Subject: 100 A main breaker for our three-phase load centre

Hello,

We build load centres for workshops and small commercial buildings. Each needs a three-pole moulded case circuit breaker as its main switch. It must protect the outgoing cables against overload and short circuit, and be switched by hand. We plan for 100,000 a year.

The supply is 415 V, 50 Hz. The breaker carries 100 A continuously in a 40 °C enclosure, with its terminals no more than 60 K warmer. It must hold 105 A, trip within two hours at 130 A, and trip at once somewhere between 800 and 1,200 A. It has to interrupt a 10 kA fault and withstand a 6 kV impulse, to IEC 60947-2.

It stands upright on an earthed steel plate, held by four M4 screws on a 111 x 25 mm pattern. Supply cables arrive at the top and load cables leave at the bottom, all with DIN 46235 lugs 8-35: M8 hole, 17 mm wide, 10 mm of palm ahead of the hole. The terminals must sit at 25 mm pitch. Our panel covers them and leaves only the breaker's front within reach, so no finger may touch live metal there. The room is 145 mm high, 85 mm wide and 90 mm deep, handle included. Please keep it under 1 kg.

Up is ON. The handle must take no more than 80 N, including resetting, and must show whether the breaker was switched off or has tripped. A fault must open the contacts even if somebody is holding the handle at ON. Our electricians also want to check the tripping action once a year without passing a fault current.

Regards,
Load centre engineering

The designer's answer:

**Three poles and one mechanism in 85 mm**

The terminals fix the width. Three poles at 25 mm make a case 75 mm wide, with bays of 19 mm and walls of about 6 mm between them. A switching mechanism in its own bay beside the poles needs at least the 25.4 mm across its side plates, so the case would pass 100 mm. I put it over the centre pole instead. That costs depth, which I have: the case joint is 40 mm from the plate, the main cover's deck 56, the front 68, and the handle's tip 80.3.

The mechanism then sits at the centre pole's potential, so nothing a hand can reach may be connected to it.

Along each pole, from the top, come line terminal, arc chamber, contacts, crossbar, trip unit and load terminal. I consider two breaks per pole, which would do without a flexible conductor. The second arc chamber, 18 mm long plus a 2 mm wall, takes the case from 130 to about 150 mm, over the 145 allowed. One break per pole it is.

**A handle that cannot hold the contacts shut**

A lever linked straight to the contacts is simple, but it closes them at the speed of the hand, and a held handle holds a fault on. I use a spring toggle hung from a latched cradle. The handle moves a steel yoke that carries the upper ends of two main springs; their lower ends pull on the knee between two pairs of 12 mm links. When the springs' line crosses the upper link's pivot, 17° above the tripped position, the knee snaps over. It stops on the cradle 8.5° short of straight, and the crossbar closes all three poles together.

On a trip the latch frees the cradle, which takes the upper pivot away and folds the knee wherever the handle is. A free handle settles midway, which is the tripped sign. ON is 22.5° above that and OFF 15.5° below; pushing 3° past OFF resets the latch. The reset pin sits 22.4 mm from the yoke's pivot and the middle of the exposed grip about 51 mm, so the hand has a leverage of 2.3.

Cradle, latch and links are blanked from C45 and hardened. I expect about 86 N on the latch's tooth. The latch's long tail cuts that to roughly 20 N on a small steel catch in the trip bar, which a bimetal or a magnet can move.

**Covering the handle's slot**

The slot in the front is about 40 mm long. A single curved skirt that covered it at both ends of travel would swing to about 66° from upright. Its end would then be only 40 mm from the plate, inside the centre arc chamber. I split the job: a 40 mm skirt on the handle and a loose shutter riding over it, moved by the grip. Ribs and wings support them against a finger.

**Current, and the arc**

The line strap's loop is 12 x 2.5 = 30 mm² of copper, or 3.3 A/mm². The contact arm has 24 mm² along its shank and 14.7 mm² beside its pin hole. Two bare copper braids of 10 mm² each join it to the trip unit. The contact tips are an unlike pair, silver-nickel against tungsten-copper (standing for silver-graphite and silver-tungsten), to resist welding.

With the crossbar 23° open, the tips are 12.2 mm apart at the nearest point. The line strap turns back in a loop under the fixed tip, so that its own field drives the arc into seven steel plates at 2.8 mm spacing. These split and cool the arc until current zero. Gas leaves at the top through two slots per pole, 127 mm² together. A cross wall, slotted for the arm, shields the mechanism. The case joint laps 4 mm along the chambers, and no cover screw stands between them.

**Two ways to sense trouble, one bar to trip**

Passing the current through the bimetal would save a part. But its net section at the rivets is (9 - 2.1) x 0.8 = 5.5 mm², in a metal of higher resistance than bronze, and it would have to survive the 10 kA. A phosphor bronze heater with 8.3 mm² at the same holes carries the current, and the bimetal only takes its heat.

For short circuits, a steel yoke round the heater pulls in a hinged armature. Bimetals, armatures and a test button all turn the same trip bar. Its catch overlaps the latch by at most 0.8 mm at 6 mm radius, so it lets go within 8°. The test button sits flush in the front, to be pressed with a tool.

**Materials and processes at 100,000 a year**

The base, crossbar and trip bar are compression moulded in BMC, a glass-filled thermoset that does not soften beside hot copper or creep round the screws that hold it. I core the base's thick blocks from the back, for even curing and less mass. The covers are injection moulded with walls of about 2 to 3 mm: glass-filled PA6 for the main one, polycarbonate for the front. Handle, shutter and button are polycarbonate too. Base and covers taper by 0.5° so that they leave the mould.

Copper, bronze and steel sheet parts come from progressive dies, special pins from cold heading. Fibre cheeks and sheets are cut flat with steel-rule dies.

An M8 thread tapped in a 2.5 mm strap would have two turns, so each terminal gets a standard nut in a pocket underneath. Screws, nuts, rivets, dowels and clips are bought. The strap screws end in blind holes, so no live metal reaches the back.

**Putting it together**

Contacts and heaters are brazed, braids welded, and the bimetals and magnet yokes riveted on. The toggle is staked between its side plates, then receives the yoke and main springs. On a fixture it joins the crossbar, arms and trip bar. The line straps go into the base, and the works are lowered in and screwed down. Chutes and sheets follow. The breaker runs without its cover, so the bimetal screws are set and locked at this point. Main cover, handle, shutter, front cover and terminal screws close it.

**Check against the request**

- Size: met, 130 x 75 x 80.3 mm in a room of 145 x 85 x 90.
- Mass: about 0.81 kg estimated, under 1 kg; to be weighed.
- Mounting and lugs: met, 111 x 25 mm for M4, and six M8 terminals at 25 mm pitch. The 17 mm palm has 17.4 mm between the walls, and its 10 mm ahead of the hole has at least 10.6.
- Terminal temperature: about 40 K rise estimated against 60; to be tested.
- Overload: missed for now, as a dry latch may not let go. I expect the bimetal's screw to move 1.3 mm at 105 A and 1.9 mm at 130 A, and its gap is set so that the latch lets go in between. The window is narrow, so every pole is calibrated; to be tested with the changed latch and springs.
- Instant trip: missed for the same reason, though estimated at 930 to 1,140 A over the tolerances, as drawn; to be worked out again for the heavier load on the catch, then tested.
- 10 kA fault: missed while the latch may stick dry and leave it burning; to be proved by type test with the changed latch.
- 6 kV impulse: this asks for 5.5 mm through air. I estimate 7.8 mm between poles and 6 mm to the mounting screws, but beyond the case's end an outer lug's edge is only 37.5 - 33.5 = 4 mm from the plane of the side face. Earthed metal must stay at least 1.5 mm off the sides; to be tested.
- Handle force: about 28 N to reset when greased and 58 N when dry with the present main springs, against 80; to be tested with the stronger ones.
- Switching on: missed for now, as the toggle has too little torque to spare when the tips touch; the main springs' wire, hooks and pull are still to be worked out.
- Opening with the handle held at ON: missed while the latch may stick dry. The cradle provides it once the tooth's new slope is worked out; to be tested on samples.
- Tripped sign and yearly check: provided by the midway handle and the test button; the handle's return to midway is to be tested.
- Fingers: skirt and shutter cover the slot throughout the travel; to be tested with a probe.

Three weak spots stay open. The braids flex to about 8 mm radius, tighter than I would like. The main springs' hooks see about 0.6 of the wire's strength at the snap. The crossbar is highly stressed in the corners that stop the outer arms. Before release the braids need a wider bend, the hooks a fatigue sum, and those corners a larger radius and a stress sum. Then all three belong in the endurance test.

Two more are graver: both must be put right before release, and the model that follows still has them. The latch depends on grease, as it may stick above a friction of about 0.3 and leave a fault burning. Its tooth must be reshaped to let go even when dry, and ungreased samples tripped at both current limits. Closing has little torque to spare as the tips touch, so the braids must stay bare and supple. A stall there would overheat the tips, so the main springs must also be stronger, hooks included, within the handle's 80 N. Both changes press harder on the trip bar's catch, so bimetals and magnets must be matched to it again.

design.py (build123d, millimetres) builds the pieces and their assembly, and ends with product, the parts list, where each made piece names the folder of its shop programs. Its other words: bodies: what moves as one, the first standing still; joins: how the copies of a body hold; joints: a tree, each at 0 in the pose drawn; after: joints that move first; stops: copies that meet at the end of a range; loops: pins that close a linkage; followers: pushed along until they touch; springs: their two ends; cables: drawn only; order: each copy with the way it comes from, and how far; show: about six seconds of the product at work; stands: false if it is held, hung or bolted down; mounted: what a wall, door or bench holds; pushed: stays until it is moved on; yearly: how many are made in a year; spec: the ratings, loads, sizes and flows of such a product; tools: tool points with their payload; harnesses: wires and cables with their ends, holds and runs, cut to length. Part 1 of 2:

FILE: design.py
"""Three-pole 100 A moulded case circuit breaker, upright, tripped.

The pieces are drawn with the breaker on its back: x toward the line end, y across the poles, z out of the
mounting plate. Points of the mechanism are (x, z) of the side view; its angles count anticlockwise there.
"""
from math import acos, atan2, cos, degrees, radians, tan

from build123d import *


def polar(radius, angle):
    return turned(Vector(radius, 0), angle)


def turned(point, angle):
    return Vector(point).rotate(Axis.Z, angle)


def heading(way):
    return degrees(atan2(way.Y, way.X))


def corner(point, radius=0):
    return point.X, point.Y, radius


# Case, outside
LENGTH, WIDTH, DEPTH = 130, 75, 80.3
PAD, JOINT, DECK, FACE = 0.6, 40, 56, 68
PADS_X = [(52.5, 61.3), (-50, -41.2)]
PADS_Y = [(7.5, 17.5), (32.5, 36.5)]  # the inner pads take the pull of the mounting screws
STEP_X, STEP, END_R = (61.3, 63), 1, (2.2, 1.5)
CHANNEL, RECESS, JOINT_GAP = 14.6, 1, 0.8
NOTCH_X, NOTCH = (33.3, 47), 2
SLOT_X, SLOT_W, SLOT_L, SLOT_DEEP = 27, 3.6, 8, 1.2
POCKET_X, POCKET_Z, POCKET = (5.2, 9), 44, 1.8
FRONT_L, FRONT_W, FRONT_R, FRONT_EDGE = 84, 74, 6, 1.5
PLINTH_X, PLINTH_W, PLINTH = (-23.6, 25), 44, 0.7
GRIP_ROOT, GRIP_TIP, TILT = 6.1, 5.5, 2
GRIP_W = 13
DRAFT, WALL, DECK_T, FLOOR, ROOT_R = 0.5, 2, 2.5, 3, 0.6
PLAY, PIN_PLAY, PILOT, SCREW_HOLE = 0.2, 0.1, 2.5, 3.2

# Case, inside
PITCH, BAY, MOUTH, THROAT, ARM_SLOT, LATCH_ROOM, FRAME_ROOM = 25, 19, 17.7, 13.2, 5.6, 27.4, 32.8  # widths
POLES, SIDES = (-PITCH, 0, PITCH), (-1, 1)
BAY_IN, BAY_OUT, LANE_IN, BAR_BAY_IN = PITCH - BAY / 2, PITCH + BAY / 2, PITCH - ARM_SLOT / 2, PITCH - THROAT / 2
TRIP_BAY, FRAME_BAY, BAR_BAY, ARC_BAY = (-41.8, -21.6), (-24.6, 20), (-11.6, 11.6), (22, 40)
CHUTE_LEDGE, FRAME_SEAT, PIN_RIB_X, PIN_RIB_Z = 10, 15.6, 2.5, 25
FEET_X, FOOT_W, FOOT_R, FOOT_HOLE_Y, FOOT_END = (-16.5, 16.5), 6.4, 1.5, 17.3, 20.4  # the feet of the frame
FOOT_BAYS = [(x - FOOT_W / 2 - 0.3, x + FOOT_W / 2 + 0.3) for x in FEET_X]
LAP_X, LAP, TONGUE_Y, LIP_Y = (22, 51.4), 4, (11.5, 13.5), (35, 36.2)  # the joint is lapped all along the arc chambers
ARC_WALL_X, HATCH_X, HATCH_W, HATCH_Z = 23.8, (-34.5, 31.1), 18.2, 49
MOUNTS = [(i * 55.5, j * PITCH / 2) for i in SIDES for j in SIDES]  # for M4 mounting screws, ISO 273, on 111 x 25
MOUNT_HOLE, GROOVE_X = 4.5, 62
COVER_SCREWS = [(x, j * y) for x, y in ((-35, PITCH / 2), (18, 31.8)) for j in SIDES]  # none stands between arc chambers
FRONT_SCREWS, FRONT_SEAT, FRONT_POST = [(i * 31, j * 27) for i in SIDES for j in SIDES], 65, 63.5

# Terminals for DIN 46235 lugs 8-35 (17 wide, 10 ahead of the hole); arc chutes
TERMINAL_X, TERMINAL_Z, TERMINAL_END, TERMINAL_W, TERMINAL_HOLE = 56.5, 26, 64.5, 17, 8.4  # M8
TERMINALS = [(i * TERMINAL_X, y) for i in (1, -1) for y in POLES]
NUT_AF, NUT_H, WASHER_D, WASHER_T = 13, 6.8, 13, 1.2  # ISO 4032; a conical washer as wide as the screw's head
STRAP_T, STRAP_R, STRAP_W, STRAP_LEG, STRAP_NECK = 2.5, 2, 12, 42, (16, 18.5)
LOOP_X, RUNNER_END, CONTACT_X = 26.9, 37.5, 29.5  # the line strap turns back under its contact
PEDESTAL, RUNNER_Z = TERMINAL_Z - STRAP_T, FLOOR + 2 * (STRAP_T + STRAP_R)
STRAP_SCREW_X, STRAP_SCREW_Y, SINK_D = 47.1, 5.3, 5.5
STRAP_SCREWS = [(i * STRAP_SCREW_X, y + j * STRAP_SCREW_Y) for i in (1, -1) for y in POLES for j in SIDES]
FIXED_TIP, MOVING_TIP, CROWN = (5, 7, 1.5), (6, 4, 2), 0.2
FIBRE, FIBRE_PLAY, SHEET_W, SHEET_GROOVE, VENT_X, BARRIER_X = 1, 0.3, 19.2, 20, 39.8, -45.4
VENT_Z, VENT_W, VENT_WEB = (36.5, 50.1), 4.8, 3.1  # above the terminal screw and its lug
CHUTE_X, CHUTE_W, CHEEK_L, PLATE_L, PLATE_T = 30.8, 15, 16.8, 15, 1.2
PLATES_Z = [14.4 + 2.8 * k for k in range(7)]
LUG_X, LUG_W, LUG_HEAD = 3.5, 3, (4, 0.6)
LUG_L = FIBRE + LUG_HEAD[0] * LUG_HEAD[1] / LUG_W  # before staking

# Crossbar and arms, drawn as the tips touch
BAR, BAR_D, ARM_PIN = Vector(-4.5, 15), 8, Vector(11.5, 3)
OPEN, OVERTRAVEL, ARM_GIVE = 23, 5, 19  # the give beyond the overtravel lets a fault current throw an arm open
HOLDER_X, HOLDER_Z, HOLDER_W, COLLAR_D = (-4.5, 23), (-10, 8.5), 12, 13
CENTRE_FRONT = [(HOLDER_X[1] + 1, z, 0) for z in (-4, 0)]  # the centre holder backs its arm close to the bumper
OUTER_FRONT = [(13.3, -7.5, 1), (15.4, -3, 1), (15.5, 0, 0)]  # the outer holders swing inside the crossbar's bay
ARM_T, ARM_Z, ARM_TAIL, TAIL_Z, CUP_Z, ARM_PIN_L = 3, (-1, 7), -7, 1.5, -8.5, 12
TIP_LEAD = 0.5  # the tips meet this much early, as the play of pins and seats shortens the overtravel
REACH, SEAT_Z = CONTACT_X - BAR.X, RUNNER_Z + FIXED_TIP[2] + MOVING_TIP[2] - BAR.Y - TIP_LEAD
BRAID_D, BRAID_X = 4.6, (-34, -5.5)  # two bare ropes of 10 mm2 a pole, of 0.05 strands; their welds on heater and arm
ROPES = [(23.6, TAIL_Z - BRAID_D / 2, -0.3, -0.3), (24.2, TAIL_Z, 4, 4.4)]  # length, z and y on the arm, y on the heater

# Toggle mechanism
YOKE, CRADLE, LATCH = Vector(-1.7, 23.5), Vector(15.5, 47), Vector(-20.5, 46.5)  # pivots
TO_SNAP, TO_ON, TO_OFF, TO_RESET = 17, 22.5, 15.5, 18.5  # the handle's ways from tripped
CRADLE_TRIP, LATCH_TRIP, LATCH_RESET = 15, 13.2, 21.4
CRADLE_RESET = CRADLE_TRIP * TO_RESET / TO_OFF
LINK, LINK_W, LOWER_LEAN, UPPER_LEAN = 12, 6.4, 23.5, 15  # the links at ON
STEEL, BEND_R, HARD_T = 1.2, 1, 1.5
BUMPER_D, BUMPER_L = 6.8, 22.8
PIN_D, AXLE_D, SPACER_D, HUB_R, HEAD = 3, 4, 6, 3.8, (4.2, 0.6)
CLIPS = {2: (1.5, 4, 0.4), 3: (2.3, 6, 0.6)}  # DIN 6799, by shaft: groove, outside, thickness
FRAME_Y, YOKE_TOP, YOKE_X, RESET_PIN = 11.5, 36.5, 6.5, Vector(7.8, 21)
YOKE_Y = FRAME_Y + 2 * STEEL + PLAY  # the yoke straddles the side plates
SKIRT_R, SKIRT_T, SKIRT_W, SKIRT_L, SOCKET = 42, 1.5, 17.4, 40, 3.5
SHUTTER_R, SHUTTER_T, SHUTTER_L, WINDOW_L, SHUTTER_WAY = 43.7, 1.5, 53.5, 21.5, 10.8
WING_L, WING_W, SKIRT_RIB_X, SKIRT_RIB_Y = 36, 31, 18, (4, 5.5)  # shutter and skirt bear a finger's push
RIM, NOSE, BITE, TOOTH_SLOPE = 31.5, 172.5, 1.8, 27  # the cradle's end: radius, angle of its nose; the latch's tooth
SPRING_Y, GROOVE_D, KNEE_L, KNEE_COLLAR, HANGER = 7.2, 2.4, 18.6, 4.5, (2.5, 24)
MAIN_COIL, CONTACT_COIL, TRIP_COIL, BUTTON_COIL = (7.6, 1.5), (5, 0.7), (3, 0.3), (6.2, 0.5)  # outside, wire

# Trip unit
TRIP_BAR, TRIP_D, TRIP_L, TRIP_HELD, TRIP_FULL = Vector(-27, 35), 5, 64, 3.7, 15.5
CATCH_X, CATCH, SHELF_X, PADDLE_X, PADDLE_Z, PADDLE_W = 6, 0.8, 9.5, -3.6, (5, 10.8), 8
HEATER_X, HEATER_T, HEATER_R, HEATER_W, HEATER_END, HEATER_TOE = -38.2, 1.2, 2.4, 9, -44.2, -29.5
RIVET_D, RIVETS_Z = 2, (10, 16)
BIMETAL_T, BIMETAL_W, BIMETAL_Z, ADJUSTER_Z, COLLAR_H = 0.8, 9, (6.7, 48.5), 44, 1
BIMETAL_X, BIMETAL_BEND = HEATER_X + HEATER_T, 2.7
MAGNET_W, MAGNET_Z, MAGNET_T, ARMATURE_T = 15, (6.5, 22), 2, 1.5
ARMATURE, ARMATURE_FACE, ARMATURE_PULL, EAR_R = Vector(-27.5, 28.5), -3.8, 8.5, 2.9
BACK_STOP = ARMATURE + Vector(ARMATURE_FACE + RIVET_D / 2, -4.8)
ARMATURE_Y = MAGNET_W / 2 - MAGNET_T - PLAY
BUTTON_X, BUTTON_Y, BUTTON_D, STEM_D, BUTTON_FLANGE, BUTTON_TRAVEL = -20.8, 27, 4.4, 3, (7, 1.2), 1.6
BUTTON_CLIP_Z = DECK - DECK_T - 0.4
TRIP_SPRING_Y, TRIP_SPRING_Z, TRIP_SPRING_L = 7.6, 24.1, 8
WIRE, COIL_PITCH, CRANK_R = 0.7, 0.8, 1.4  # torsion springs
LATCH_COIL_R, LATCH_TURNS, LATCH_SPLAY, LATCH_LEGS, LATCH_TIPS = 3.6, 10, 45, (7.5, 5), (3, 4)
ARMATURE_COIL_R, ARMATURE_TURNS, ARMATURE_LEGS, ARMATURE_SPLAY = 1.5, 5, (5, 6.5), 25

# Places that follow from the linkage
DRIVE_ON, DRIVE = BAR + turned(ARM_PIN, -OVERTRAVEL), BAR + turned(ARM_PIN, OPEN)
KNEE_ON = DRIVE_ON + polar(LINK, 90 + LOWER_LEAN) - CRADLE  # as the cradle sees it
LINK_EYE = KNEE_ON + polar(LINK, 90 + UPPER_LEAN)
LINK_TOP = CRADLE + turned(LINK_EYE, -CRADLE_TRIP)
KNEE = DRIVE + polar(LINK, heading(LINK_TOP - DRIVE) + degrees(acos((LINK_TOP - DRIVE).length / 2 / LINK)))
STOP_PIN = BAR + turned((26.5, ARM_Z[1] + BUMPER_D / 2), OPEN)
FRAME_PINS = [CRADLE, LATCH, STOP_PIN]
UPPER_Y = HARD_T / 2 + PIN_PLAY + STEEL / 2
LOWER_Y = UPPER_Y + PIN_PLAY + STEEL
SPACER_L = FRAME_Y - HARD_T / 2 - PIN_PLAY
SPACER_WALL = (SPACER_D - AXLE_D - PLAY) / 2
STUD_END = (AXLE_D / 2, -STEEL - 3 * PLAY)
KNEE_HALF = [(KNEE_COLLAR / 2, HARD_T / 2), (PIN_D / 2, HARD_T / 2), (PIN_D / 2, KNEE_L / 2)]
GROOVE_Z = (SPRING_Y - 0.7, SPRING_Y + 0.7)
HOOK = YOKE + polar(YOKE_TOP + HANGER[0] / 2, 90 + TILT)  # the springs' hooks rise through the yoke; a pin on its roof holds them
SPRING_FOOT = KNEE - (HOOK - KNEE).normalized() * (GROOVE_D + MAIN_COIL[1]) / 2
SPRING_HEAD = HOOK + (HOOK - KNEE).normalized() * (HANGER[0] + MAIN_COIL[1]) / 2
MAIN_SPRING_L = (SPRING_HEAD - SPRING_FOOT).length
BUTTON_SPRING_L = FACE - WALL - BUTTON_FLANGE[1] - DECK
POLE_TOP = ARMATURE + turned((ARMATURE_FACE - ARMATURE_T, -9), -ARMATURE_PULL)
ANCHOR_D = 1.5
ANCHOR = LATCH + Vector(LATCH_COIL_R - (ANCHOR_D - WIRE) / 2, -LATCH_LEGS[0])
LATCH_SPRING_TIP = turned((LATCH_COIL_R, LATCH_LEGS[1]), LATCH_SPLAY)
TOOTH, TAIL = CRADLE + polar(RIM, NOSE) - LATCH, TRIP_BAR + Vector(CATCH_X, -CATCH / 2) - LATCH  # as the latch sees them
ON_STOP_Z = (YOKE + turned(RESET_PIN, TILT - TO_ON)).Y - PIN_D / 2
BAR_CAP, TRIP_CAP = BAR.Y + (BAR_D + PLAY) / 2, TRIP_BAR.Y + (TRIP_D + PLAY) / 2  # the side plates shut the seats of both bars
ARMATURE_COIL_H = (ARMATURE_TURNS - ARMATURE_SPLAY / 360) * COIL_PITCH
GRIP = [(GRIP_ROOT / 2, SKIRT_R - SKIRT_T), (GRIP_TIP / 2, DEPTH - YOKE.Y)]
WELL_X, WELL_W, WELL_R = (-24.2, 20.8), GRIP_W + 3.8, SHUTTER_R + PLAY


def reset_face(share):
    """The point of the cradle on which the reset pin bears at that share of the way from tripped to OFF."""
    pin, further = (turned(YOKE + turned(RESET_PIN, TILT + s * TO_OFF) - CRADLE, (1 - s) * CRADLE_TRIP) for s in (share, share + 0.01))
    return pin + polar(PIN_D / 2, heading(further - pin) + 90)


def mirrored(half):
    """Corners (x, y, radius) of one half, closed by their image in the x axis."""
    return half + [(x, -y, r) for x, y, r in reversed(half)]


def oblong(xs, width, radius):
    return mirrored([(xs[0], -width / 2, radius), (xs[1], -width / 2, radius)])


# Outlines of the sheet pieces, as corners (x, y, radius)
LOAD_OUTLINE = oblong((-TERMINAL_END, HEATER_X - MAGNET_T), TERMINAL_W, 1.5)
HEATER_OUTLINE = oblong((HEATER_END, HEATER_TOE), HEATER_W, 1)
ARM_OUTLINE = [(ARM_TAIL, TAIL_Z, 1.5), (4.5, TAIL_Z, 1.5), (8, ARM_Z[0], 1.5), (25, ARM_Z[0], 6), (29, SEAT_Z, 6), (REACH + 3.3, SEAT_Z, 0.6),
               (REACH + 3.3, 4.5, 1.5), (29, ARM_Z[1], 6), (ARM_TAIL, ARM_Z[1], 1.5)]
LINK_OUTLINE = oblong((-LINK_W / 2, LINK + LINK_W / 2), LINK_W, LINK_W / 2 - 0.1)
CRADLE_OUTLINE = [
    (-3.3, -HUB_R, 3.3), (HUB_R, -HUB_R, 3.7), (HUB_R, HUB_R, 3.7), (-18, 6.1, 10), corner(polar(RIM, NOSE) + polar(3.8, -TOOTH_SLOPE), 1.5),  # hub and back
    corner(polar(RIM, NOSE), 0.4), corner(polar(RIM / cos(radians(9)), NOSE + 9), RIM - 6), corner(polar(RIM, NOSE + 18), 0.5),  # nose and rim
    corner(LINK_EYE + Vector(-3, -4), 4),
    *[corner(KNEE_ON + turned((KNEE_COLLAR / 2 + x, z), UPPER_LEAN), r)  # the heel stops the knee at ON and drags it open on a trip
      for x, z, r in ((0, 7, 2), (0, -0.8, 0.4), (3, 0.1, 1))],
    *[corner(reset_face(share), 1) for share in (-0.4, 0, 0.33, 0.67, 1)],
    (-22.5, 2.1, 1.5), (-4.3, 0.4, 1.2)]
LATCH_BACK = turned(LATCH_SPRING_TIP, -LATCH_TRIP).X + WIRE / 2
LATCH_OUTLINE = [
    (-HUB_R, HUB_R, 3.3), (-HUB_R, -3, 3), *[corner(TAIL + Vector(x, z), r) for x, z, r in ((-2.2, 0.9, 0.5), (0, 0, 0.3), (0, 2.1, 1))], (HUB_R, -2, 3),
    *[corner(TOOTH + turned((x, z), -TOOTH_SLOPE), r) for x, z, r in ((-1, 0, 0.4), (BITE, 0, 0.3), (-1.3, 2.4, 1.5))],
    (LATCH_BACK, 7.3, 0.5), (LATCH_BACK, HUB_R, 0.8)]
CATCH_OUTLINE = mirrored([(z, y, 0.4) for z, y in ((-TRIP_D / 2, -2), (-1.2, -2), (-1.2, -7), (CATCH / 2, -7))])
YOKE_LEG = [(-YOKE_X, YOKE_TOP, 0), (-YOKE_X, 31, 6), (-HUB_R, -HUB_R, 3.7), (3, -HUB_R, 3.7), (11.8, 24.3, 3.2), (5.2, 24.3, 2), (5.2, 30.5, 2),
            (YOKE_X, 32, 1.5), (YOKE_X, YOKE_TOP, 0)]
HOOK_SLOTS = [[(x, y + j * SPRING_Y, r) for x, y, r in oblong((-4.1, 4.1), 1.8, 0.8)] for j in SIDES]
FOOT_EDGES = [x + i * FOOT_W / 2 for x in FEET_X for i in SIDES]
SIDE_OUTLINE = [(FOOT_EDGES[0], 27, 6), (FOOT_EDGES[0], FRAME_SEAT, 0), (FOOT_EDGES[1], FRAME_SEAT, 0), (FOOT_EDGES[1], BAR_CAP, 1),
                (PIN_RIB_X, BAR_CAP, 1), (PIN_RIB_X, PIN_RIB_Z, 1.5), (FOOT_EDGES[2], PIN_RIB_Z, 3),  # the centre arm pin passes here
                (FOOT_EDGES[2], FRAME_SEAT, 0), (FOOT_EDGES[3], FRAME_SEAT, 0),
                (FOOT_EDGES[3], 51, 3), (11.6, 51, 3), (11.6, 44.5, 2), (14.9, 42.2, 2), (14.9, ON_STOP_Z, 1.5), (-10, ON_STOP_Z, 3),
                (-17.5, 50.3, 3), (-24.3, 50.3, 3), (-24.3, 42, 1.5), (-29, 41, 1), (-29, TRIP_CAP, 0.6), (-23.3, TRIP_CAP, 0.6)]
MAGNET_CHEEK = [(HEATER_X - MAGNET_T, MAGNET_Z[0], 0), (POLE_TOP.X - (POLE_TOP.Y - MAGNET_Z[0]) * tan(radians(ARMATURE_PULL)), MAGNET_Z[0], 0.6),
                corner(POLE_TOP, 0.6), (-27.5, POLE_TOP.Y, 2), (-24.4, 26, 3), (-24.4, 31.6, 3), (-30, 31.6, 3),
                (-36.4, MAGNET_Z[1], 0.6), (HEATER_X - MAGNET_T, MAGNET_Z[1], 0)]
ARMATURE_HALF = [(-16, -MAGNET_W / 2, 0.8), (-9.8, -MAGNET_W / 2, 0.8), (-9.8, -5, 0.6), (-5.5, -2.6, 2), (-EAR_R, -2.6, 0.6),  # (z, y, radius)
                 (-EAR_R, -ARMATURE_Y, 0), (EAR_R, -ARMATURE_Y, 0), (EAR_R, -2.6, 0.6), (13, -2.6, 0.8)]
BIMETAL_OUTLINE = oblong(BIMETAL_Z, BIMETAL_W, 1.5)
PLATE_HALF = [(4.5, -1.6, 0.9), (2.8, -3.4, 2), (-PLATE_L / 2, -4, 0.8), (-PLATE_L / 2, -CHUTE_W / 2, 0.8), (PLATE_L / 2, -CHUTE_W / 2, 0.8)]
CHEEK_TOP = DECK - DECK_T - FIBRE_PLAY
CHEEK_OUTLINE = [(x, z, 0.5) for x, z in ((-CHEEK_L / 2, CHUTE_LEDGE), (CHEEK_L / 2, CHUTE_LEDGE), (CHEEK_L / 2, CHEEK_TOP), (3.5, CHEEK_TOP),
                                          (2.5, 46), (-6.5, 40), (-6.5, 35.7), (-CHEEK_L / 2, 34.5))]
CHEEK_SLOTS, CHEEK_SLOT = [(i * LUG_X, z) for i in SIDES for z in PLATES_Z], (LUG_W + PIN_PLAY, PLATE_T + PIN_PLAY)
VENT_OUTLINE = oblong((CHUTE_LEDGE, CHEEK_TOP), SHEET_W, 0.5)
VENT_SLOTS = [[(z, y + j * (VENT_W + VENT_WEB) / 2, r) for z, y, r in oblong(VENT_Z, VENT_W, 1.4)] for j in SIDES]
BARRIER_OUTLINE = oblong((TERMINAL_Z, JOINT - FIBRE_PLAY), SHEET_W, 0.5)

# Their holes, as (place, diameter)
LINE_HOLES, LOAD_HOLES = ([((i * TERMINAL_X, 0), TERMINAL_HOLE)] for i in (1, -1))
ARM_HOLES = [(ARM_PIN, PIN_D + PIN_PLAY)]
RIVET_HOLES = [((z, 0), RIVET_D + PIN_PLAY) for z in RIVETS_Z]
MAGNET_HOLES = [(p, RIVET_D + PIN_PLAY) for p in (ARMATURE, BACK_STOP)]
SIDE_HOLES = [(p, PIN_D + PIN_PLAY) for p in FRAME_PINS + [YOKE]] + [(ANCHOR, ANCHOR_D)]
YOKE_HOLES = [(Vector(0, 0), AXLE_D + PIN_PLAY), (RESET_PIN, PIN_D + PIN_PLAY)]
CRADLE_HOLES = [(p, AXLE_D + PIN_PLAY) for p in ((0, 0), LINK_EYE)]
LATCH_HOLES = [((0, 0), AXLE_D + PIN_PLAY)]
LINK_HOLES = [((x, 0), PIN_D + PIN_PLAY) for x in (0, LINK)]

CUT, KEEP = Mode.SUBTRACT, Mode.INTERSECT
ON_FLOOR = (Align.CENTER, Align.CENTER, Align.MIN)
UPRIGHT = Plane((0, 0, 0), x_dir=(0, 0, 1), z_dir=(1, 0, 0))


def rounded(corners):
    with BuildSketch() as sketch:
        Polygon(*[c[:2] for c in corners], align=None)
        for x, y, radius in corners:
            if radius:
                fillet(sketch.vertices().sort_by_distance((x, y))[0], radius)
    return sketch.sketch


def plate(plane, corners, thickness, holes=(), mode=Mode.ADD):
    """Extrudes an outline with its holes (place, diameter) to both sides of a plane."""
    with BuildSketch(plane) as sketch:
        add(rounded(corners))
        for place, diameter in holes:
            with Locations(place):
                Circle(diameter / 2, mode=CUT)
    extrude(sketch.sketch, amount=thickness / 2, both=True, mode=mode)


def bent(plane, line, thickness, radius, width):
    """Extrudes a strip that is bent along its middle line, with that inside radius."""
    with BuildSketch(plane) as sketch:
        with BuildLine():
            FilletPolyline(*line, radius=radius + thickness / 2)
        trace(line_width=thickness)
    extrude(sketch.sketch, amount=width / 2, both=True)


def lathe(profile):
    """A round piece from its (radius, z) profile."""
    with BuildPart() as part:
        with BuildSketch(Plane.XZ):
            Polygon((0, profile[0][1]), *profile, (0, profile[-1][1]), align=None)
        revolve(axis=Axis.Z)
    return part.part


def tapered(face, places, zs, mode=Mode.ADD, taper=DRAFT, end=0):
    """Extrudes a face at each place; it narrows by the draft from the first height to the second, where it may be rounded."""
    with BuildPart() as prism:
        extrude(face, amount=zs[1] - zs[0])
        if taper:
            draft(prism.faces().filter_by(Plane.XY, reverse=True), Plane.XY if zs[1] > zs[0] else Plane.YX, taper)
        if end:
            fillet(prism.edges().group_by(Axis.Z)[-1 if zs[1] > zs[0] else 0], end)
    with Locations(*[(x, y, zs[0]) for x, y in places]):
        add(prism.part, mode=mode)


def blocks(xs, row, zs, mode=Mode.ADD, radius=0, end=0):
    """Ribs or pockets in a row (places across, width)."""
    tapered(rounded(oblong(sorted(xs), row[1], radius)), [(0, y) for y in row[0]], zs, mode, end=end)


def posts(places, diameter, zs, mode=Mode.ADD, taper=DRAFT):
    """Bosses or holes."""
    with BuildSketch() as disc:
        Circle(diameter / 2)
    tapered(disc.sketch, places, zs, mode, taper)


def poles(width):
    return POLES, width


def sides(inner, outer):
    return [j * (inner + outer) / 2 for j in SIDES], outer - inner


def centre(width):
    return [0], width


def case_blank(to):
    """The outside of base or main cover: stepped corners, side channels, and grooves for phase barriers."""
    side = -WIDTH / 2
    quarter = [(CHANNEL / 2 - 0.3, side + RECESS, 0.5), (CHANNEL / 2 + 0.1, side, 0.5), (STEP_X[0], side, 0.6),
               (STEP_X[1], side + STEP, 0.6), (LENGTH / 2, side + STEP, 1)]
    with BuildPart() as case:
        tapered(rounded(mirrored([(-x, y, r) for x, y, r in reversed(quarter)] + quarter)), [(0, 0)], (JOINT, to))
        plate(Plane.XZ.shift_origin((0, 0, JOINT)), oblong((-LENGTH / 2 - 0.05, LENGTH / 2 + 0.05), 2 * abs(to - JOINT), END_R[to > JOINT]), 2 * WIDTH, mode=KEEP)
        for i in SIDES:
            posts([(i * GROOVE_X, j * PITCH / 2) for j in SIDES], 3.6, (to, JOINT), CUT)
            blocks((i * GROOVE_X, i * LENGTH), sides(PITCH / 2 - 1.2, PITCH / 2 + 1.2), (to, JOINT), CUT)
    return case.part


def make_base():
    riser = STRAP_LEG + STRAP_T / 2 + 0.45
    with BuildPart() as base:
        add(case_blank(PAD))
        for xs in PADS_X:
            for ys in PADS_Y:
                blocks(xs, sides(*ys), (PAD, 0), radius=0.5)
        posts([(GROOVE_X, j * PITCH / 2) for j in SIDES], 4, (0, PAD), CUT)  # the barrier grooves run through the pads
        blocks(NOTCH_X, sides(WIDTH / 2 - 1.2, WIDTH), (JOINT, JOINT - NOTCH), CUT)
        for xs, row, floor in (  # the pole bays, from the load end
                ((-LENGTH, TRIP_BAY[0] + 2), poles(MOUTH), PEDESTAL),
                (TRIP_BAY, poles(BAY), FLOOR),
                ((TRIP_BAY[1] - 2, PIN_RIB_X), centre(BAY), FLOOR),
                ((TRIP_BAY[1] - 2, PIN_RIB_X), sides(LANE_IN, BAY_OUT), FLOOR),
                (BAR_BAY, poles(THROAT), FLOOR),  # its walls keep the arm pins in
                ((0, FRAME_BAY[1]), centre(THROAT), FLOOR),
                ((0, FRAME_BAY[1]), centre(BAY + 2), PIN_RIB_Z),
                ((0, COVER_SCREWS[-1][0] - 3.8), sides(LANE_IN, BAY_OUT), PIN_RIB_Z),
                ((FRAME_BAY[0], 0), centre(LATCH_ROOM), FRAME_SEAT),
                (FEET_X, sides(THROAT / 2 + WALL, FRAME_ROOM / 2), FRAME_SEAT),
                *[(xs, sides(THROAT / 2 + WALL, FOOT_END + 0.4), FRAME_SEAT) for xs in FOOT_BAYS],
                ((0, ARC_BAY[0] + 2), poles(ARM_SLOT), CHUTE_LEDGE),  # only the arm passes the arc chamber's wall
                (ARC_BAY, poles(BAY), CHUTE_LEDGE),
                ((ARC_BAY[0], riser), poles(THROAT), FLOOR),
                ((ARC_BAY[1] - 2, riser), poles(MOUTH), CHUTE_LEDGE),
                ((STRAP_LEG, LENGTH), poles(MOUTH), PEDESTAL)):
            blocks(xs, row, (JOINT, floor), CUT, radius=0.6)
        for y in POLES:  # room for the line strap's bend
            plate(Plane.XZ.shift_origin((riser, 0, PEDESTAL)).offset(y), [(-1, -2.6, 0), (2.6, 1, 0), (-1, 1, 0)], TERMINAL_W + 0.3, mode=CUT)
        blocks((LAP_X[0] - PLAY, LAP_X[1] + PLAY), sides(TONGUE_Y[0] - PLAY, TONGUE_Y[1] + PLAY), (JOINT, JOINT - LAP - PLAY), CUT)
        blocks(LAP_X, sides(*LIP_Y), (JOINT, JOINT + LAP))
        for x, floor in ((VENT_X, CHUTE_LEDGE), (BARRIER_X, TERMINAL_Z)):  # grooves for the sheets
            blocks((x - 0.8, x + 0.8), poles(SHEET_GROOVE), (JOINT, floor), CUT)
        blocks((TRIP_BAY[0] - 1, HEATER_X - PIN_PLAY), poles(HEATER_W), (FLOOR, MAGNET_Z[0] - 0.3))  # the heater's foot stands between two ribs
        blocks((HEATER_TOE + PIN_PLAY, HEATER_TOE + WALL), poles(HEATER_W), (FLOOR, FLOOR + 1))
        for axis, diameter in ((BAR, BAR_D), (TRIP_BAR, TRIP_D)):  # open seats of crossbar and trip bar
            r = (diameter + PLAY) / 2
            with BuildSketch(Plane.XZ.shift_origin((axis.X, 0, axis.Y))):
                Circle(r)
                Polygon((-r, 0), (r, 0), (r + 0.3, 30), (-r - 0.3, 30), align=None)
            extrude(amount=PITCH - 5, both=True, mode=CUT)
        stop = (TRIP_BAR + turned((SHELF_X, -TRIP_D / 2), -TRIP_FULL)).Y  # the post of the trip spring stops the trip bar
        blocks((BUTTON_X - 3.2, BUTTON_X + 3.3), ([TRIP_SPRING_Y], 6.5), (FLOOR, stop), radius=0.6)
        posts([(BUTTON_X, TRIP_SPRING_Y)], TRIP_COIL[0] + 0.4, (stop, TRIP_SPRING_Z), CUT)
        with BuildSketch(mode=Mode.PRIVATE) as hexagon:
            RegularPolygon(NUT_AF / 2 + 0.15, 6, major_radius=False, rotation=30)
        tapered(hexagon.sketch, TERMINALS, (PEDESTAL, PEDESTAL - NUT_H - PIN_PLAY), CUT)
        posts(TERMINALS, 9, (PEDESTAL, 10.5), CUT)
        for z in (JOINT, 0):
            posts(MOUNTS, MOUNT_HOLE + 0.35, (z, JOINT / 2), CUT)
        for places, zs in ((COVER_SCREWS, (JOINT, 30)), (STRAP_SCREWS, (PEDESTAL, 11.5)),
                           ([(x, j * FOOT_HOLE_Y) for x in FEET_X for j in SIDES], (FRAME_SEAT, 6))):
            posts(places, PILOT, zs, CUT)  # blind: no live screw shows at the back
        for xs, row, top in (((-62, -44.5), poles(14), 8), ((46.5, 62), poles(14), 8), ((24, 44), sides(9, 16), 7.5),
                             ((3, 12), sides(9.3, 15.8), 13), ((14, 19.5), sides(30, 34.7), 22)):  # cored from the back
            blocks(xs, row, (0, top), CUT, radius=1.5)
    return base.part


def hatch():
    """The room in which yoke, handle and shutter swing through the deck."""
    with BuildPart() as room:
        blocks(HATCH_X, centre(HATCH_W), (DECK, HATCH_Z))
        blocks((FRAME_BAY[0] + 1.5, FRAME_BAY[1] + 1), centre(FRAME_ROOM + 0.4), (DECK, HATCH_Z))
    return room.part


def make_main_cover():
    under = DECK - DECK_T
    inside, chamber = (JOINT, under), (ARC_WALL_X, VENT_X + 0.7)
    middle, outer = centre(PITCH - 2.4), sides(PITCH / 2 + 1.2, BAY_OUT)
    with BuildPart() as cover:
        add(case_blank(DECK))
        for xs, row in (  # the pole bays; a cross wall shuts the arc chambers off from the mechanism
                ((BARRIER_X + 1, FEET_X[0]), centre(LATCH_ROOM)),
                (FEET_X, centre(FRAME_ROOM)),
                *[(xs, centre(2 * (LANE_IN - WALL))) for xs in FOOT_BAYS],
                ((BARRIER_X + 1, FRAME_BAY[1]), sides(LANE_IN, BAY_OUT)),
                ((BARRIER_X + 1, FRAME_BAY[0] - PLAY), sides(BAY_IN, BAY_OUT)),
                (BAR_BAY, sides(BAR_BAY_IN, BAY_OUT)),
                ((HATCH_X[1] + WALL, chamber[1]), middle),
                (chamber, sides(PITCH / 2 + 1.2, LIP_Y[0] + 0.4)),
                ((VENT_X - 1, TERMINAL_X), poles(THROAT + 1)),  # the vents
                *[(xs, row) for xs in ((-51.5, BARRIER_X - 1), (chamber[1] + WALL, 51.5)) for row in (middle, outer)],
                *[((i * 49, i * end), row) for i in SIDES for end, row in ((LENGTH, poles(MOUTH)), (62.5, sides(PITCH, BAY_OUT)))]):
            blocks(xs, row, inside, CUT, radius=0.9, end=ROOT_R)
        blocks((ARC_WALL_X, HATCH_X[1] + 3 * WALL), middle, (JOINT, HATCH_Z - WALL), CUT, radius=0.9, end=ROOT_R)
        posts(COVER_SCREWS, 6.8, (under, JOINT))
        for axis, diameter, cap, ys in ((BAR, BAR_D, BAR_CAP, (FRAME_ROOM / 2, BAR_BAY_IN)), (TRIP_BAR, TRIP_D, TRIP_CAP, (LATCH_ROOM / 2, BAY_IN))):
            blocks((axis.X - diameter / 2, axis.X + diameter / 2), sides(*ys), (JOINT, cap + PIN_PLAY))  # tongues fill the walls over the bars
        blocks(LAP_X, sides(*TONGUE_Y), (JOINT, JOINT - LAP))
        blocks((ARC_BAY[0] + PLAY, ARC_WALL_X), poles(BAY - 0.6), (JOINT, JOINT - LAP))
        blocks((LAP_X[0] - PLAY, LAP_X[1] + PLAY), sides(LIP_Y[0] - 0.8, LIP_Y[1] + 0.15), (JOINT, JOINT + LAP + PLAY), CUT)
        blocks((HATCH_X[0] - WALL, HATCH_X[0] + 1), centre(GRIP_W), (under, HATCH_Z + 1))  # stops the shutter
        add(hatch(), mode=CUT)
        posts(FRONT_SCREWS, 6.4, (DECK, FRONT_POST))
        fillet(cover.edges(Select.LAST).group_by(Axis.Z)[0], ROOT_R)
        posts(FRONT_SCREWS, PILOT, (FRONT_POST, DECK - 1), CUT)
        posts(COVER_SCREWS, SCREW_HOLE + 0.3, (JOINT, DECK), CUT)
        posts(MOUNTS, MOUNT_HOLE + 0.3, (JOINT, DECK), CUT)
        posts(TERMINALS, 13.6, (under, DECK), CUT)
        posts([(BUTTON_X, BUTTON_Y)], STEM_D + 0.3, (under, DECK), CUT)
        blocks((-CHANNEL / 2 + 0.6, CHANNEL / 2 - 0.6), sides(WIDTH / 2 - POCKET, WIDTH), (JOINT, JOINT + JOINT_GAP), CUT)
        for i in SIDES:  # the stepped recess
            blocks((i * POCKET_X[0], i * POCKET_X[1]), sides(WIDTH / 2 - POCKET, WIDTH), (DECK, POCKET_Z), CUT)
        with BuildSketch(Plane.XZ.rotated((-DRAFT, 0, 0)).offset(WIDTH / 2 - SLOT_DEEP)):
            with Locations((-SLOT_X, DECK), (SLOT_X, DECK)):
                SlotOverall(2 * SLOT_L, SLOT_W, rotation=90)
        mirror(extrude(amount=WALL, mode=CUT), Plane.XZ, mode=CUT)
    return cover.part


def front_blank(inset):
    with BuildPart() as blank:
        blocks((inset - FRONT_L / 2, FRONT_L / 2 - inset), centre(FRONT_W - 2 * inset), (DECK, FACE - inset))
        fillet(blank.edges().group_by(Axis.Z)[-1].filter_by(Axis.Y), FRONT_R - inset)
        flanks = blank.faces().sort_by(Axis.Y)
        fillet([e for f in (flanks[0], flanks[-1]) for e in f.edges() if e.center().Z > DECK + 1], max(FRONT_EDGE - inset, 0.6))
    return blank.part


def make_front_cover():
    with BuildPart() as cover:
        add(front_blank(0))
        add(front_blank(WALL), mode=CUT)
        blocks(PLINTH_X, centre(PLINTH_W), (FACE, FACE + PLINTH), radius=2)
        blocks(WELL_X, centre(WELL_W), (FACE - WALL, 61.5), radius=1)  # a well guides the shutter and keeps the handle on the yoke
        fillet(cover.edges(Select.LAST).group_by(Axis.Z)[-1], ROOT_R)
        with BuildSketch(Plane.XZ):
            with Locations(YOKE):
                Circle(WELL_R)
        extrude(amount=WING_W / 2 + 1, both=True, mode=CUT)
        opening = [corner(YOKE + turned((x + 0.4, z), TILT - TO_ON)) for x, z in GRIP]
        opening += [corner(YOKE + turned((-x, z), TILT + TO_RESET)) for x, z in reversed(GRIP)]
        plate(Plane.XZ, opening, GRIP_W + 1, mode=CUT)
        posts(FRONT_SCREWS, 9.4, (FACE - WALL, FRONT_POST))
        fillet(cover.edges(Select.LAST).group_by(Axis.Z)[-1], ROOT_R)
        posts(FRONT_SCREWS, 6.2, (FACE, FRONT_SEAT), CUT)
        posts(FRONT_SCREWS, SCREW_HOLE, (FRONT_SEAT, FRONT_POST), CUT)
        posts([(BUTTON_X, BUTTON_Y)], BUTTON_D + 0.3, (FACE, FACE - WALL), CUT)
    return cover.part


def arch(radius, thickness, length, width=SKIRT_W):
    """Extrudes the crown of a drum about the yoke's pivot."""
    with BuildSketch(Plane.XZ) as sketch:
        Circle(radius)
        Circle(radius - thickness, mode=CUT)
        Rectangle(length, DEPTH, align=(Align.CENTER, Align.MIN), mode=KEEP)
    extrude(sketch.sketch, amount=width / 2, both=True)


def make_handle():
    with BuildPart() as handle:
        blocks((-YOKE_X - 1.8, YOKE_X + 1.8), centre(2 * YOKE_Y + 2.8), (SKIRT_R + 1, YOKE_TOP - SOCKET), radius=1)
        blocks((-SKIRT_RIB_X, SKIRT_RIB_X), sides(*SKIRT_RIB_Y), (SKIRT_R + 1, YOKE_TOP))
        Cylinder(SKIRT_R, WIDTH, rotation=(90, 0, 0), mode=KEEP)
        arch(SKIRT_R, SKIRT_T, SKIRT_L)
        for (x, z), width in zip(GRIP, (GRIP_W, GRIP_W - 0.6)):
            with BuildSketch(Plane.XY.offset(z)):
                Rectangle(2 * x, width)
        loft(ruled=True)
        fillet(handle.edges().filter_by_position(Axis.Z, SKIRT_R + 2, DEPTH), 1)
        fillet([edge for face in handle.faces() for root in face.inner_wires() for edge in root.edges()], 0.4)
        blocks((-YOKE_X - PIN_PLAY, YOKE_X + PIN_PLAY), centre(2 * (YOKE_Y + PLAY)), (YOKE_TOP - SOCKET, YOKE_TOP), CUT)  # the yoke's socket
        blocks((-YOKE_X - 3, YOKE_X + 3), centre(6), (YOKE_TOP - SOCKET, YOKE_TOP + 1.5), CUT)  # room for cradle and latch
        blocks((1.5 - YOKE_X, YOKE_X - 1.5), centre(HANGER[1] + 0.6), (YOKE_TOP, YOKE_TOP + HANGER[0] + 1.2), CUT, radius=0.5)  # keeps the hanger pin
        blocks((-1.1, 1.1), centre(GRIP_W - 4.6), (YOKE_TOP, GRIP[1][1] - WALL), CUT, radius=0.5)
        with Locations(*[(0, j * SPRING_Y, YOKE_TOP + PLAY) for j in SIDES]):  # room for the springs' hooks
            Cylinder(MAIN_COIL[0] / 2 + PLAY, WALL + 0.4, rotation=(90, 0, 0), mode=CUT)
    return handle.part


def make_shutter():
    """Rides on the skirt; the grip lifts it and it slides back by its weight, so that the two always cover the handle's opening."""
    with BuildPart() as shutter:
        arch(SHUTTER_R, SHUTTER_T, SHUTTER_L)
        arch(SHUTTER_R, SHUTTER_T, WING_L, WING_W)  # wings carry the ends past the window
        Box(WINDOW_L, GRIP_W + 0.8, 2 * DEPTH, mode=CUT)
    return shutter.part


def clip_groove(d, top):
    """The profile of the groove for an E-clip, upward."""
    groove, _, thickness = CLIPS[d]
    return [(d / 2, top - thickness - 0.05), (groove / 2, top - thickness - 0.05), (groove / 2, top), (d / 2, top)]


def make_test_button():
    tip, shoulder, flange = TRIP_BAR.Y + CATCH / 2 + PLAY, DECK + BUTTON_TRAVEL, FACE - WALL
    return lathe([(0.6, tip), (STEM_D / 2, tip + 1), *clip_groove(STEM_D, BUTTON_CLIP_Z), (STEM_D / 2, shoulder), (BUTTON_D / 2, shoulder),
                  (BUTTON_D / 2, flange - BUTTON_FLANGE[1]), (BUTTON_FLANGE[0] / 2, flange - BUTTON_FLANGE[1]),
                  (BUTTON_FLANGE[0] / 2, flange), (BUTTON_D / 2, flange), (BUTTON_D / 2, FACE - PLAY)])


def holder_blank(front):
    with BuildPart() as holder:
        for z in HOLDER_Z:
            blocks(HOLDER_X, centre(HOLDER_W), (0, z))
        plate(Plane.XZ, [(-6, HOLDER_Z[0], 0), (4.5, HOLDER_Z[0], 2), *front, (14.7, HOLDER_Z[1], 2), (9, HOLDER_Z[1], 2), (-6, 4, 0)], WIDTH, mode=KEEP)
    return holder.part


def holder_blanks():
    with BuildPart() as holders:
        add(holder_blank(CENTRE_FRONT))
        with Locations(*[(0, j * PITCH) for j in SIDES]):
            add(holder_blank(OUTER_FRONT))
    return holders.part


def make_crossbar():
    with BuildPart() as bar:
        add(holder_blanks())
        with BuildSketch():  # the shaft, with collars that cover its seats
            collar = [(r, BAR_BAY_IN + y) for r, y in ((BAR_D / 2, 0.4), (COLLAR_D / 2, 0.5), (COLLAR_D / 2, 2.3), (0, 2.6))]
            Polygon(*collar, *[(x, -y) for x, y in reversed(collar)], align=None)
        revolve(axis=Axis.Y)
        top = HOLDER_Z[1] + 1
        for end, floor in ((HOLDER_X[1] + 1, ARM_Z[0]), (ARM_PIN.X + 1.5, -3), (0, -4.2)):  # the first floor stops the arm at rest, the last when thrown open
            blocks((HOLDER_X[0] - 3, end), poles(ARM_T + 0.4), (top, floor), CUT)
        blocks((3.5, HOLDER_X[1] + 1), centre(2 * LOWER_Y + STEEL + 0.4), (top, ARM_Z[0]), CUT)  # room for the lower links
        posts([(0, y) for y in POLES], CONTACT_COIL[0] + 0.6, (top, CUP_Z), CUT)
        with Locations((ARM_PIN.X, 0, ARM_PIN.Y)):
            Cylinder((PIN_D + PIN_PLAY) / 2, WIDTH, rotation=(90, 0, 0), mode=CUT)
    return bar.part


def make_trip_bar():
    with BuildPart() as bar:
        blocks((PADDLE_X, 1), poles(PADDLE_W), (0, PADDLE_Z[1]))
        plate(Plane.XZ, [(-TRIP_D / 2, 0, 0), (0.8, 0, 0), (-2, PADDLE_Z[1] + 1, 0), (PADDLE_X, PADDLE_Z[1] + 1, 0), (PADDLE_X, PADDLE_Z[0], 0)], WIDTH, mode=KEEP)
        add(lathe([(1, -TRIP_L / 2 - 0.3), (TRIP_D / 2, -TRIP_L / 2), (TRIP_D / 2, TRIP_L / 2), (1, TRIP_L / 2 + 0.3)]), rotation=(90, 0, 0))
        for row in (centre(BAY - 0.6), ([BUTTON_Y], PADDLE_W)):  # shelves for the catch and for the test button
            for z in (-TRIP_D / 2, CATCH / 2):
                blocks((0, SHELF_X), row, (0, z))
        blocks((0, SHELF_X), sides(2.4, (BAY - 0.6) / 2), (0, 1.8))
        with Locations((CATCH_X, 0, 0)):  # the latch's tail stands in this pocket
            Box(CATCH_X - TRIP_D / 2, 4, CATCH, align=(Align.MAX, Align.CENTER, Align.CENTER), mode=CUT)
        add(make_catch(), mode=CUT)
    return bar.part


def make_catch():
    """The hard edge that holds the latch's tail; the moulding backs it."""
    with BuildPart() as catch:
        plate(UPRIGHT.offset(CATCH_X + CATCH / 2), CATCH_OUTLINE, CATCH)
    return catch.part


def make_line_strap():
    """The loop's field drives the arc off the contact and along the runner into the chute."""
    low, high = FLOOR + STRAP_T / 2, TERMINAL_Z - STRAP_T / 2
    with BuildPart() as strap:
        bent(Plane.XZ, [(LOOP_X, low), (STRAP_LEG, low), (STRAP_LEG, high), (TERMINAL_END, high)], STRAP_T, STRAP_R, TERMINAL_W)
        with BuildSketch(Plane.XZ):
            with BuildLine():
                loop = CenterArc((LOOP_X, (FLOOR + RUNNER_Z) / 2), STRAP_R + STRAP_T / 2, 90, 180)
                Line(loop @ 0, (RUNNER_END, RUNNER_Z - STRAP_T / 2))
            trace(line_width=STRAP_T)
        extrude(amount=STRAP_W / 2, both=True)
        fillet(strap.edges().filter_by(Axis.Z).filter_by_position(Axis.X, RUNNER_END - 0.1, RUNNER_END + 0.1), 1.5)
        plate(UPRIGHT, mirrored([(0, -STRAP_W / 2, 0), (STRAP_NECK[0], -STRAP_W / 2, 1.5), (STRAP_NECK[1], -TERMINAL_W / 2, 1.5),
                                 (DEPTH, -TERMINAL_W / 2, 0)]), 2 * LENGTH, mode=KEEP)
        plate(Plane.XY, oblong((0, TERMINAL_END), TERMINAL_W, 1.5), DEPTH, LINE_HOLES, KEEP)
        with Locations(*[(STRAP_SCREW_X, j * STRAP_SCREW_Y, TERMINAL_Z) for j in SIDES]):  # sunk, so that the lug lies flat
            CounterSinkHole(SCREW_HOLE / 2, SINK_D / 2, STRAP_T, 90)
    return strap.part


def make_load_terminal():
    with BuildPart() as terminal:
        plate(Plane.XY.offset(TERMINAL_Z - STRAP_T / 2), LOAD_OUTLINE, STRAP_T, LOAD_HOLES)
        with Locations(*[(-STRAP_SCREW_X, j * STRAP_SCREW_Y, TERMINAL_Z) for j in SIDES]):
            CounterSinkHole(SCREW_HOLE / 2, SINK_D / 2, STRAP_T, 90)
    return terminal.part


def make_fixed_tip():
    with BuildPart() as tip:
        Box(*FIXED_TIP, align=ON_FLOOR)
        fillet(tip.edges().filter_by(Axis.Z), 0.8)
        chamfer(tip.edges().group_by(Axis.Z)[-1], 0.2)
    return tip.part


def make_moving_tip():
    length, width, height = MOVING_TIP
    with BuildPart() as tip:
        with BuildSketch(Plane.XZ):
            with BuildLine():
                back = Polyline((-length / 2, CROWN - height), (-length / 2, 0), (length / 2, 0), (length / 2, CROWN - height))
                ThreePointArc(back @ 1, (0, -height), back @ 0)
            make_face()
        extrude(amount=width / 2, both=True)
        fillet(tip.edges().filter_by(Axis.Z), 0.5)
    return tip.part


def make_contact_arm():
    with BuildPart() as arm:
        plate(Plane.XZ, ARM_OUTLINE, ARM_T, ARM_HOLES)
    return arm.part


def make_heater():
    x, low, high = HEATER_X + HEATER_T / 2, FLOOR + HEATER_T / 2, TERMINAL_Z + HEATER_T / 2
    with BuildPart() as heater:
        bent(Plane.XZ, [(HEATER_END, high), (x, high), (x, low), (HEATER_TOE, low)], HEATER_T, HEATER_R, HEATER_W)
        plate(Plane.XY, HEATER_OUTLINE, DEPTH, mode=KEEP)
        with Locations(*[(x, 0, z) for z in RIVETS_Z]):
            Cylinder((RIVET_D + PIN_PLAY) / 2, 2 * HEATER_T, rotation=(0, 90, 0), mode=CUT)
    return heater.part


def make_bimetal():
    with BuildPart() as strip:
        plate(Plane.XY.offset(BIMETAL_T / 2), BIMETAL_OUTLINE, BIMETAL_T, RIVET_HOLES)
        with Locations((ADJUSTER_Z, 0)):  # drawn collar, tapped M3
            Cylinder((3 + BIMETAL_T) / 2, BIMETAL_T + COLLAR_H, align=ON_FLOOR)
            Hole(3 / 2)
    return strip.part


def make_magnet_yoke():
    x, y = HEATER_X - MAGNET_T / 2, (MAGNET_W - MAGNET_T) / 2
    with BuildPart() as yoke:
        bent(Plane.XY, [(0, -y), (x, -y), (x, y), (0, y)], MAGNET_T, BEND_R, DEPTH)
        plate(Plane.XZ, MAGNET_CHEEK, WIDTH, MAGNET_HOLES, KEEP)
        with Locations(*[(x, 0, z) for z in RIVETS_Z]):
            Cylinder((RIVET_D + PIN_PLAY) / 2, 2 * MAGNET_T, rotation=(0, 90, 0), mode=CUT)
    return yoke.part


def make_armature():
    x, y = ARMATURE_FACE - ARMATURE_T / 2, ARMATURE_Y - ARMATURE_T / 2
    with BuildPart() as armature:
        plate(UPRIGHT.offset(x), mirrored(ARMATURE_HALF), ARMATURE_T)
        with Locations(*[(x, j * ARMATURE_Y, 0) for j in SIDES]):
            Box(2 * ARMATURE_T, 2 * (ARMATURE_T + BEND_R), 2 * EAR_R, mode=CUT)
        bent(Plane.XY, [(EAR_R, -y), (x, -y), (x, y), (EAR_R, y)], ARMATURE_T, BEND_R, 2 * EAR_R)
        fillet(armature.edges().filter_by(Axis.Y).group_by(Axis.X)[-1], EAR_R - 0.1)
        Cylinder((RIVET_D + PIN_PLAY) / 2, WIDTH, rotation=(90, 0, 0), mode=CUT)
    return armature.part


def make_arc_plate(staked=True):
    lug = FIBRE if staked else LUG_L
    with BuildPart() as part:
        with BuildSketch():
            add(rounded(mirrored(PLATE_HALF)))
            with GridLocations(2 * LUG_X, CHUTE_W + lug, 2, 2):
                Rectangle(LUG_W, lug)
            if staked:
                with GridLocations(2 * LUG_X, CHUTE_W + 2 * FIBRE + LUG_HEAD[1], 2, 2):
                    Rectangle(*LUG_HEAD)
        extrude(amount=PLATE_T / 2, both=True)
    return part.part


def make_chute_cheek():
    with BuildPart() as cheek:
        with BuildSketch(Plane.XZ):
            add(rounded(CHEEK_OUTLINE))
            with Locations(*CHEEK_SLOTS):
                Rectangle(*CHEEK_SLOT, mode=CUT)
        extrude(amount=FIBRE / 2, both=True)
    return cheek.part


def fibre_sheet(outline, slots=()):
    with BuildPart() as sheet:
        plate(UPRIGHT, outline, FIBRE)
        for slot in slots:
            plate(UPRIGHT, slot, FIBRE, mode=CUT)
    return sheet.part


def make_vent_sheet():
    return fibre_sheet(VENT_OUTLINE, VENT_SLOTS)


def make_barrier_sheet():
    return fibre_sheet(BARRIER_OUTLINE)


def side_plate(side):
    y, z = side * (FRAME_Y + STEEL / 2), FRAME_SEAT + STEEL / 2
    with BuildPart() as part:
        bent(Plane.YZ, [(y, DECK), (y, z), (side * FOOT_END, z)], STEEL, BEND_R, LENGTH)
        plate(Plane.XZ, SIDE_OUTLINE, WIDTH, SIDE_HOLES, KEEP)
        fillet(part.edges().filter_by(Axis.Z).group_by(Axis((0, 0, 0), (0, side, 0)))[-1], FOOT_R)
        posts([(x, side * FOOT_HOLE_Y) for x in FEET_X], SCREW_HOLE, (FRAME_SEAT, FRAME_SEAT + STEEL), CUT, taper=0)
    return part.part


def make_left_plate():
    return side_plate(1)


def make_right_plate():
    return side_plate(-1)


def make_handle_yoke():
    y, z = YOKE_Y - STEEL / 2, YOKE_TOP - STEEL / 2
    with BuildPart() as yoke:
        bent(Plane.YZ, [(-y, -5), (-y, z), (y, z), (y, -5)], STEEL, BEND_R, LENGTH)
        plate(Plane.XZ, YOKE_LEG, WIDTH, YOKE_HOLES, KEEP)
        for slot in HOOK_SLOTS:
            plate(Plane.XY.offset(z), slot, 2 * STEEL, mode=CUT)
    return yoke.part


def make_cradle():
    with BuildPart() as cradle:
        plate(Plane.XZ, CRADLE_OUTLINE, HARD_T, CRADLE_HOLES)
    return cradle.part


def make_latch():
    with BuildPart() as latch:
        plate(Plane.XZ, LATCH_OUTLINE, HARD_T, LATCH_HOLES)
    return latch.part


def make_link():
    with BuildPart() as link:
        plate(Plane.XZ, LINK_OUTLINE, STEEL, LINK_HOLES)
    return link.part

def tenon(shoulder, staked):
    """A pin's end from its shoulder through a plate: staked over, or as headed."""
    through = shoulder + STEEL
    head = [(PIN_D / 2, through), (HEAD[0] / 2, through), (HEAD[0] / 2, through + HEAD[1])]
    plain = [(PIN_D / 2, through + HEAD[1] * (HEAD[0] / PIN_D) ** 2)]
    return [(AXLE_D / 2, shoulder), (PIN_D / 2, shoulder)] + (head if staked else plain)


def both_ends(end):
    return [(r, -z) for r, z in reversed(end)] + end


def make_frame_pin(staked=True):
    return lathe(both_ends(tenon(FRAME_Y, staked)))


def make_link_rivet(staked=True):
    return lathe(both_ends(tenon(UPPER_Y - STEEL / 2, staked)))


def make_yoke_stud(staked=True):
    return lathe([STUD_END] + tenon(0, staked))


def make_clevis_pin(d, length, grip):
    """An E-clip keeps it in its fork, so that nothing is upset across the fork."""
    return lathe([(d / 2, -length), *clip_groove(d, -grip - PIN_PLAY), (d / 2, 0), (0.8 * d, 0), (0.8 * d, 0.35 * d)])


def make_clip(d):
    groove, outside, thickness = CLIPS[d]
    with BuildPart() as clip:
        with BuildSketch():
            Circle(outside / 2)
            Circle(groove / 2, mode=CUT)
            Rectangle(outside, 0.85 * groove, align=(Align.MIN, Align.CENTER), mode=CUT)
        extrude(amount=thickness)
    return clip.part


def make_dowel(d, length):
    return lathe([(0.4 * d, 0), (d / 2, d / 10), (d / 2, length - d / 10), (0.4 * d, length)])


def make_knee_pin():
    groove = [(PIN_D / 2, GROOVE_Z[0]), (GROOVE_D / 2, GROOVE_Z[0]), (GROOVE_D / 2, GROOVE_Z[1]), (PIN_D / 2, GROOVE_Z[1])]
    return lathe(both_ends(KNEE_HALF[:2] + groove + KNEE_HALF[2:]))


def tube(outside, wall, length):
    with BuildPart() as part:
        Cylinder(outside / 2, length, align=ON_FLOOR)
        Hole(outside / 2 - wall)
    return part.part


def make_spacer():
    return tube(SPACER_D, SPACER_WALL, SPACER_L)


def make_bumper():
    return tube(BUMPER_D, (BUMPER_D - AXLE_D) / 2, BUMPER_L)


def make_main_spring():
    return tube(*MAIN_COIL, MAIN_SPRING_L)


def make_contact_spring():
    return tube(*CONTACT_COIL, TAIL_Z - CUP_Z)


def make_trip_spring():
    return tube(*TRIP_COIL, TRIP_SPRING_L)


def make_button_spring():
    return tube(*BUTTON_COIL, BUTTON_SPRING_L)


def torsion_spring(radius, height, legs):
    """Close-wound coils, drawn as a ring, and two legs."""
    with BuildPart() as spring:
        with Locations((0, 0, -COIL_PITCH / 2)):
            add(tube(2 * radius + COIL_PITCH, COIL_PITCH, height + COIL_PITCH))
        for points in legs:
            with BuildLine() as leg:
                FilletPolyline(*points, radius=CRANK_R) if len(points) > 2 else Line(*points)
            with BuildSketch(Plane(points[0], z_dir=Vector(points[1]) - Vector(points[0]))):
                Circle(WIRE / 2)
            sweep(path=leg.wire())
    return spring.part
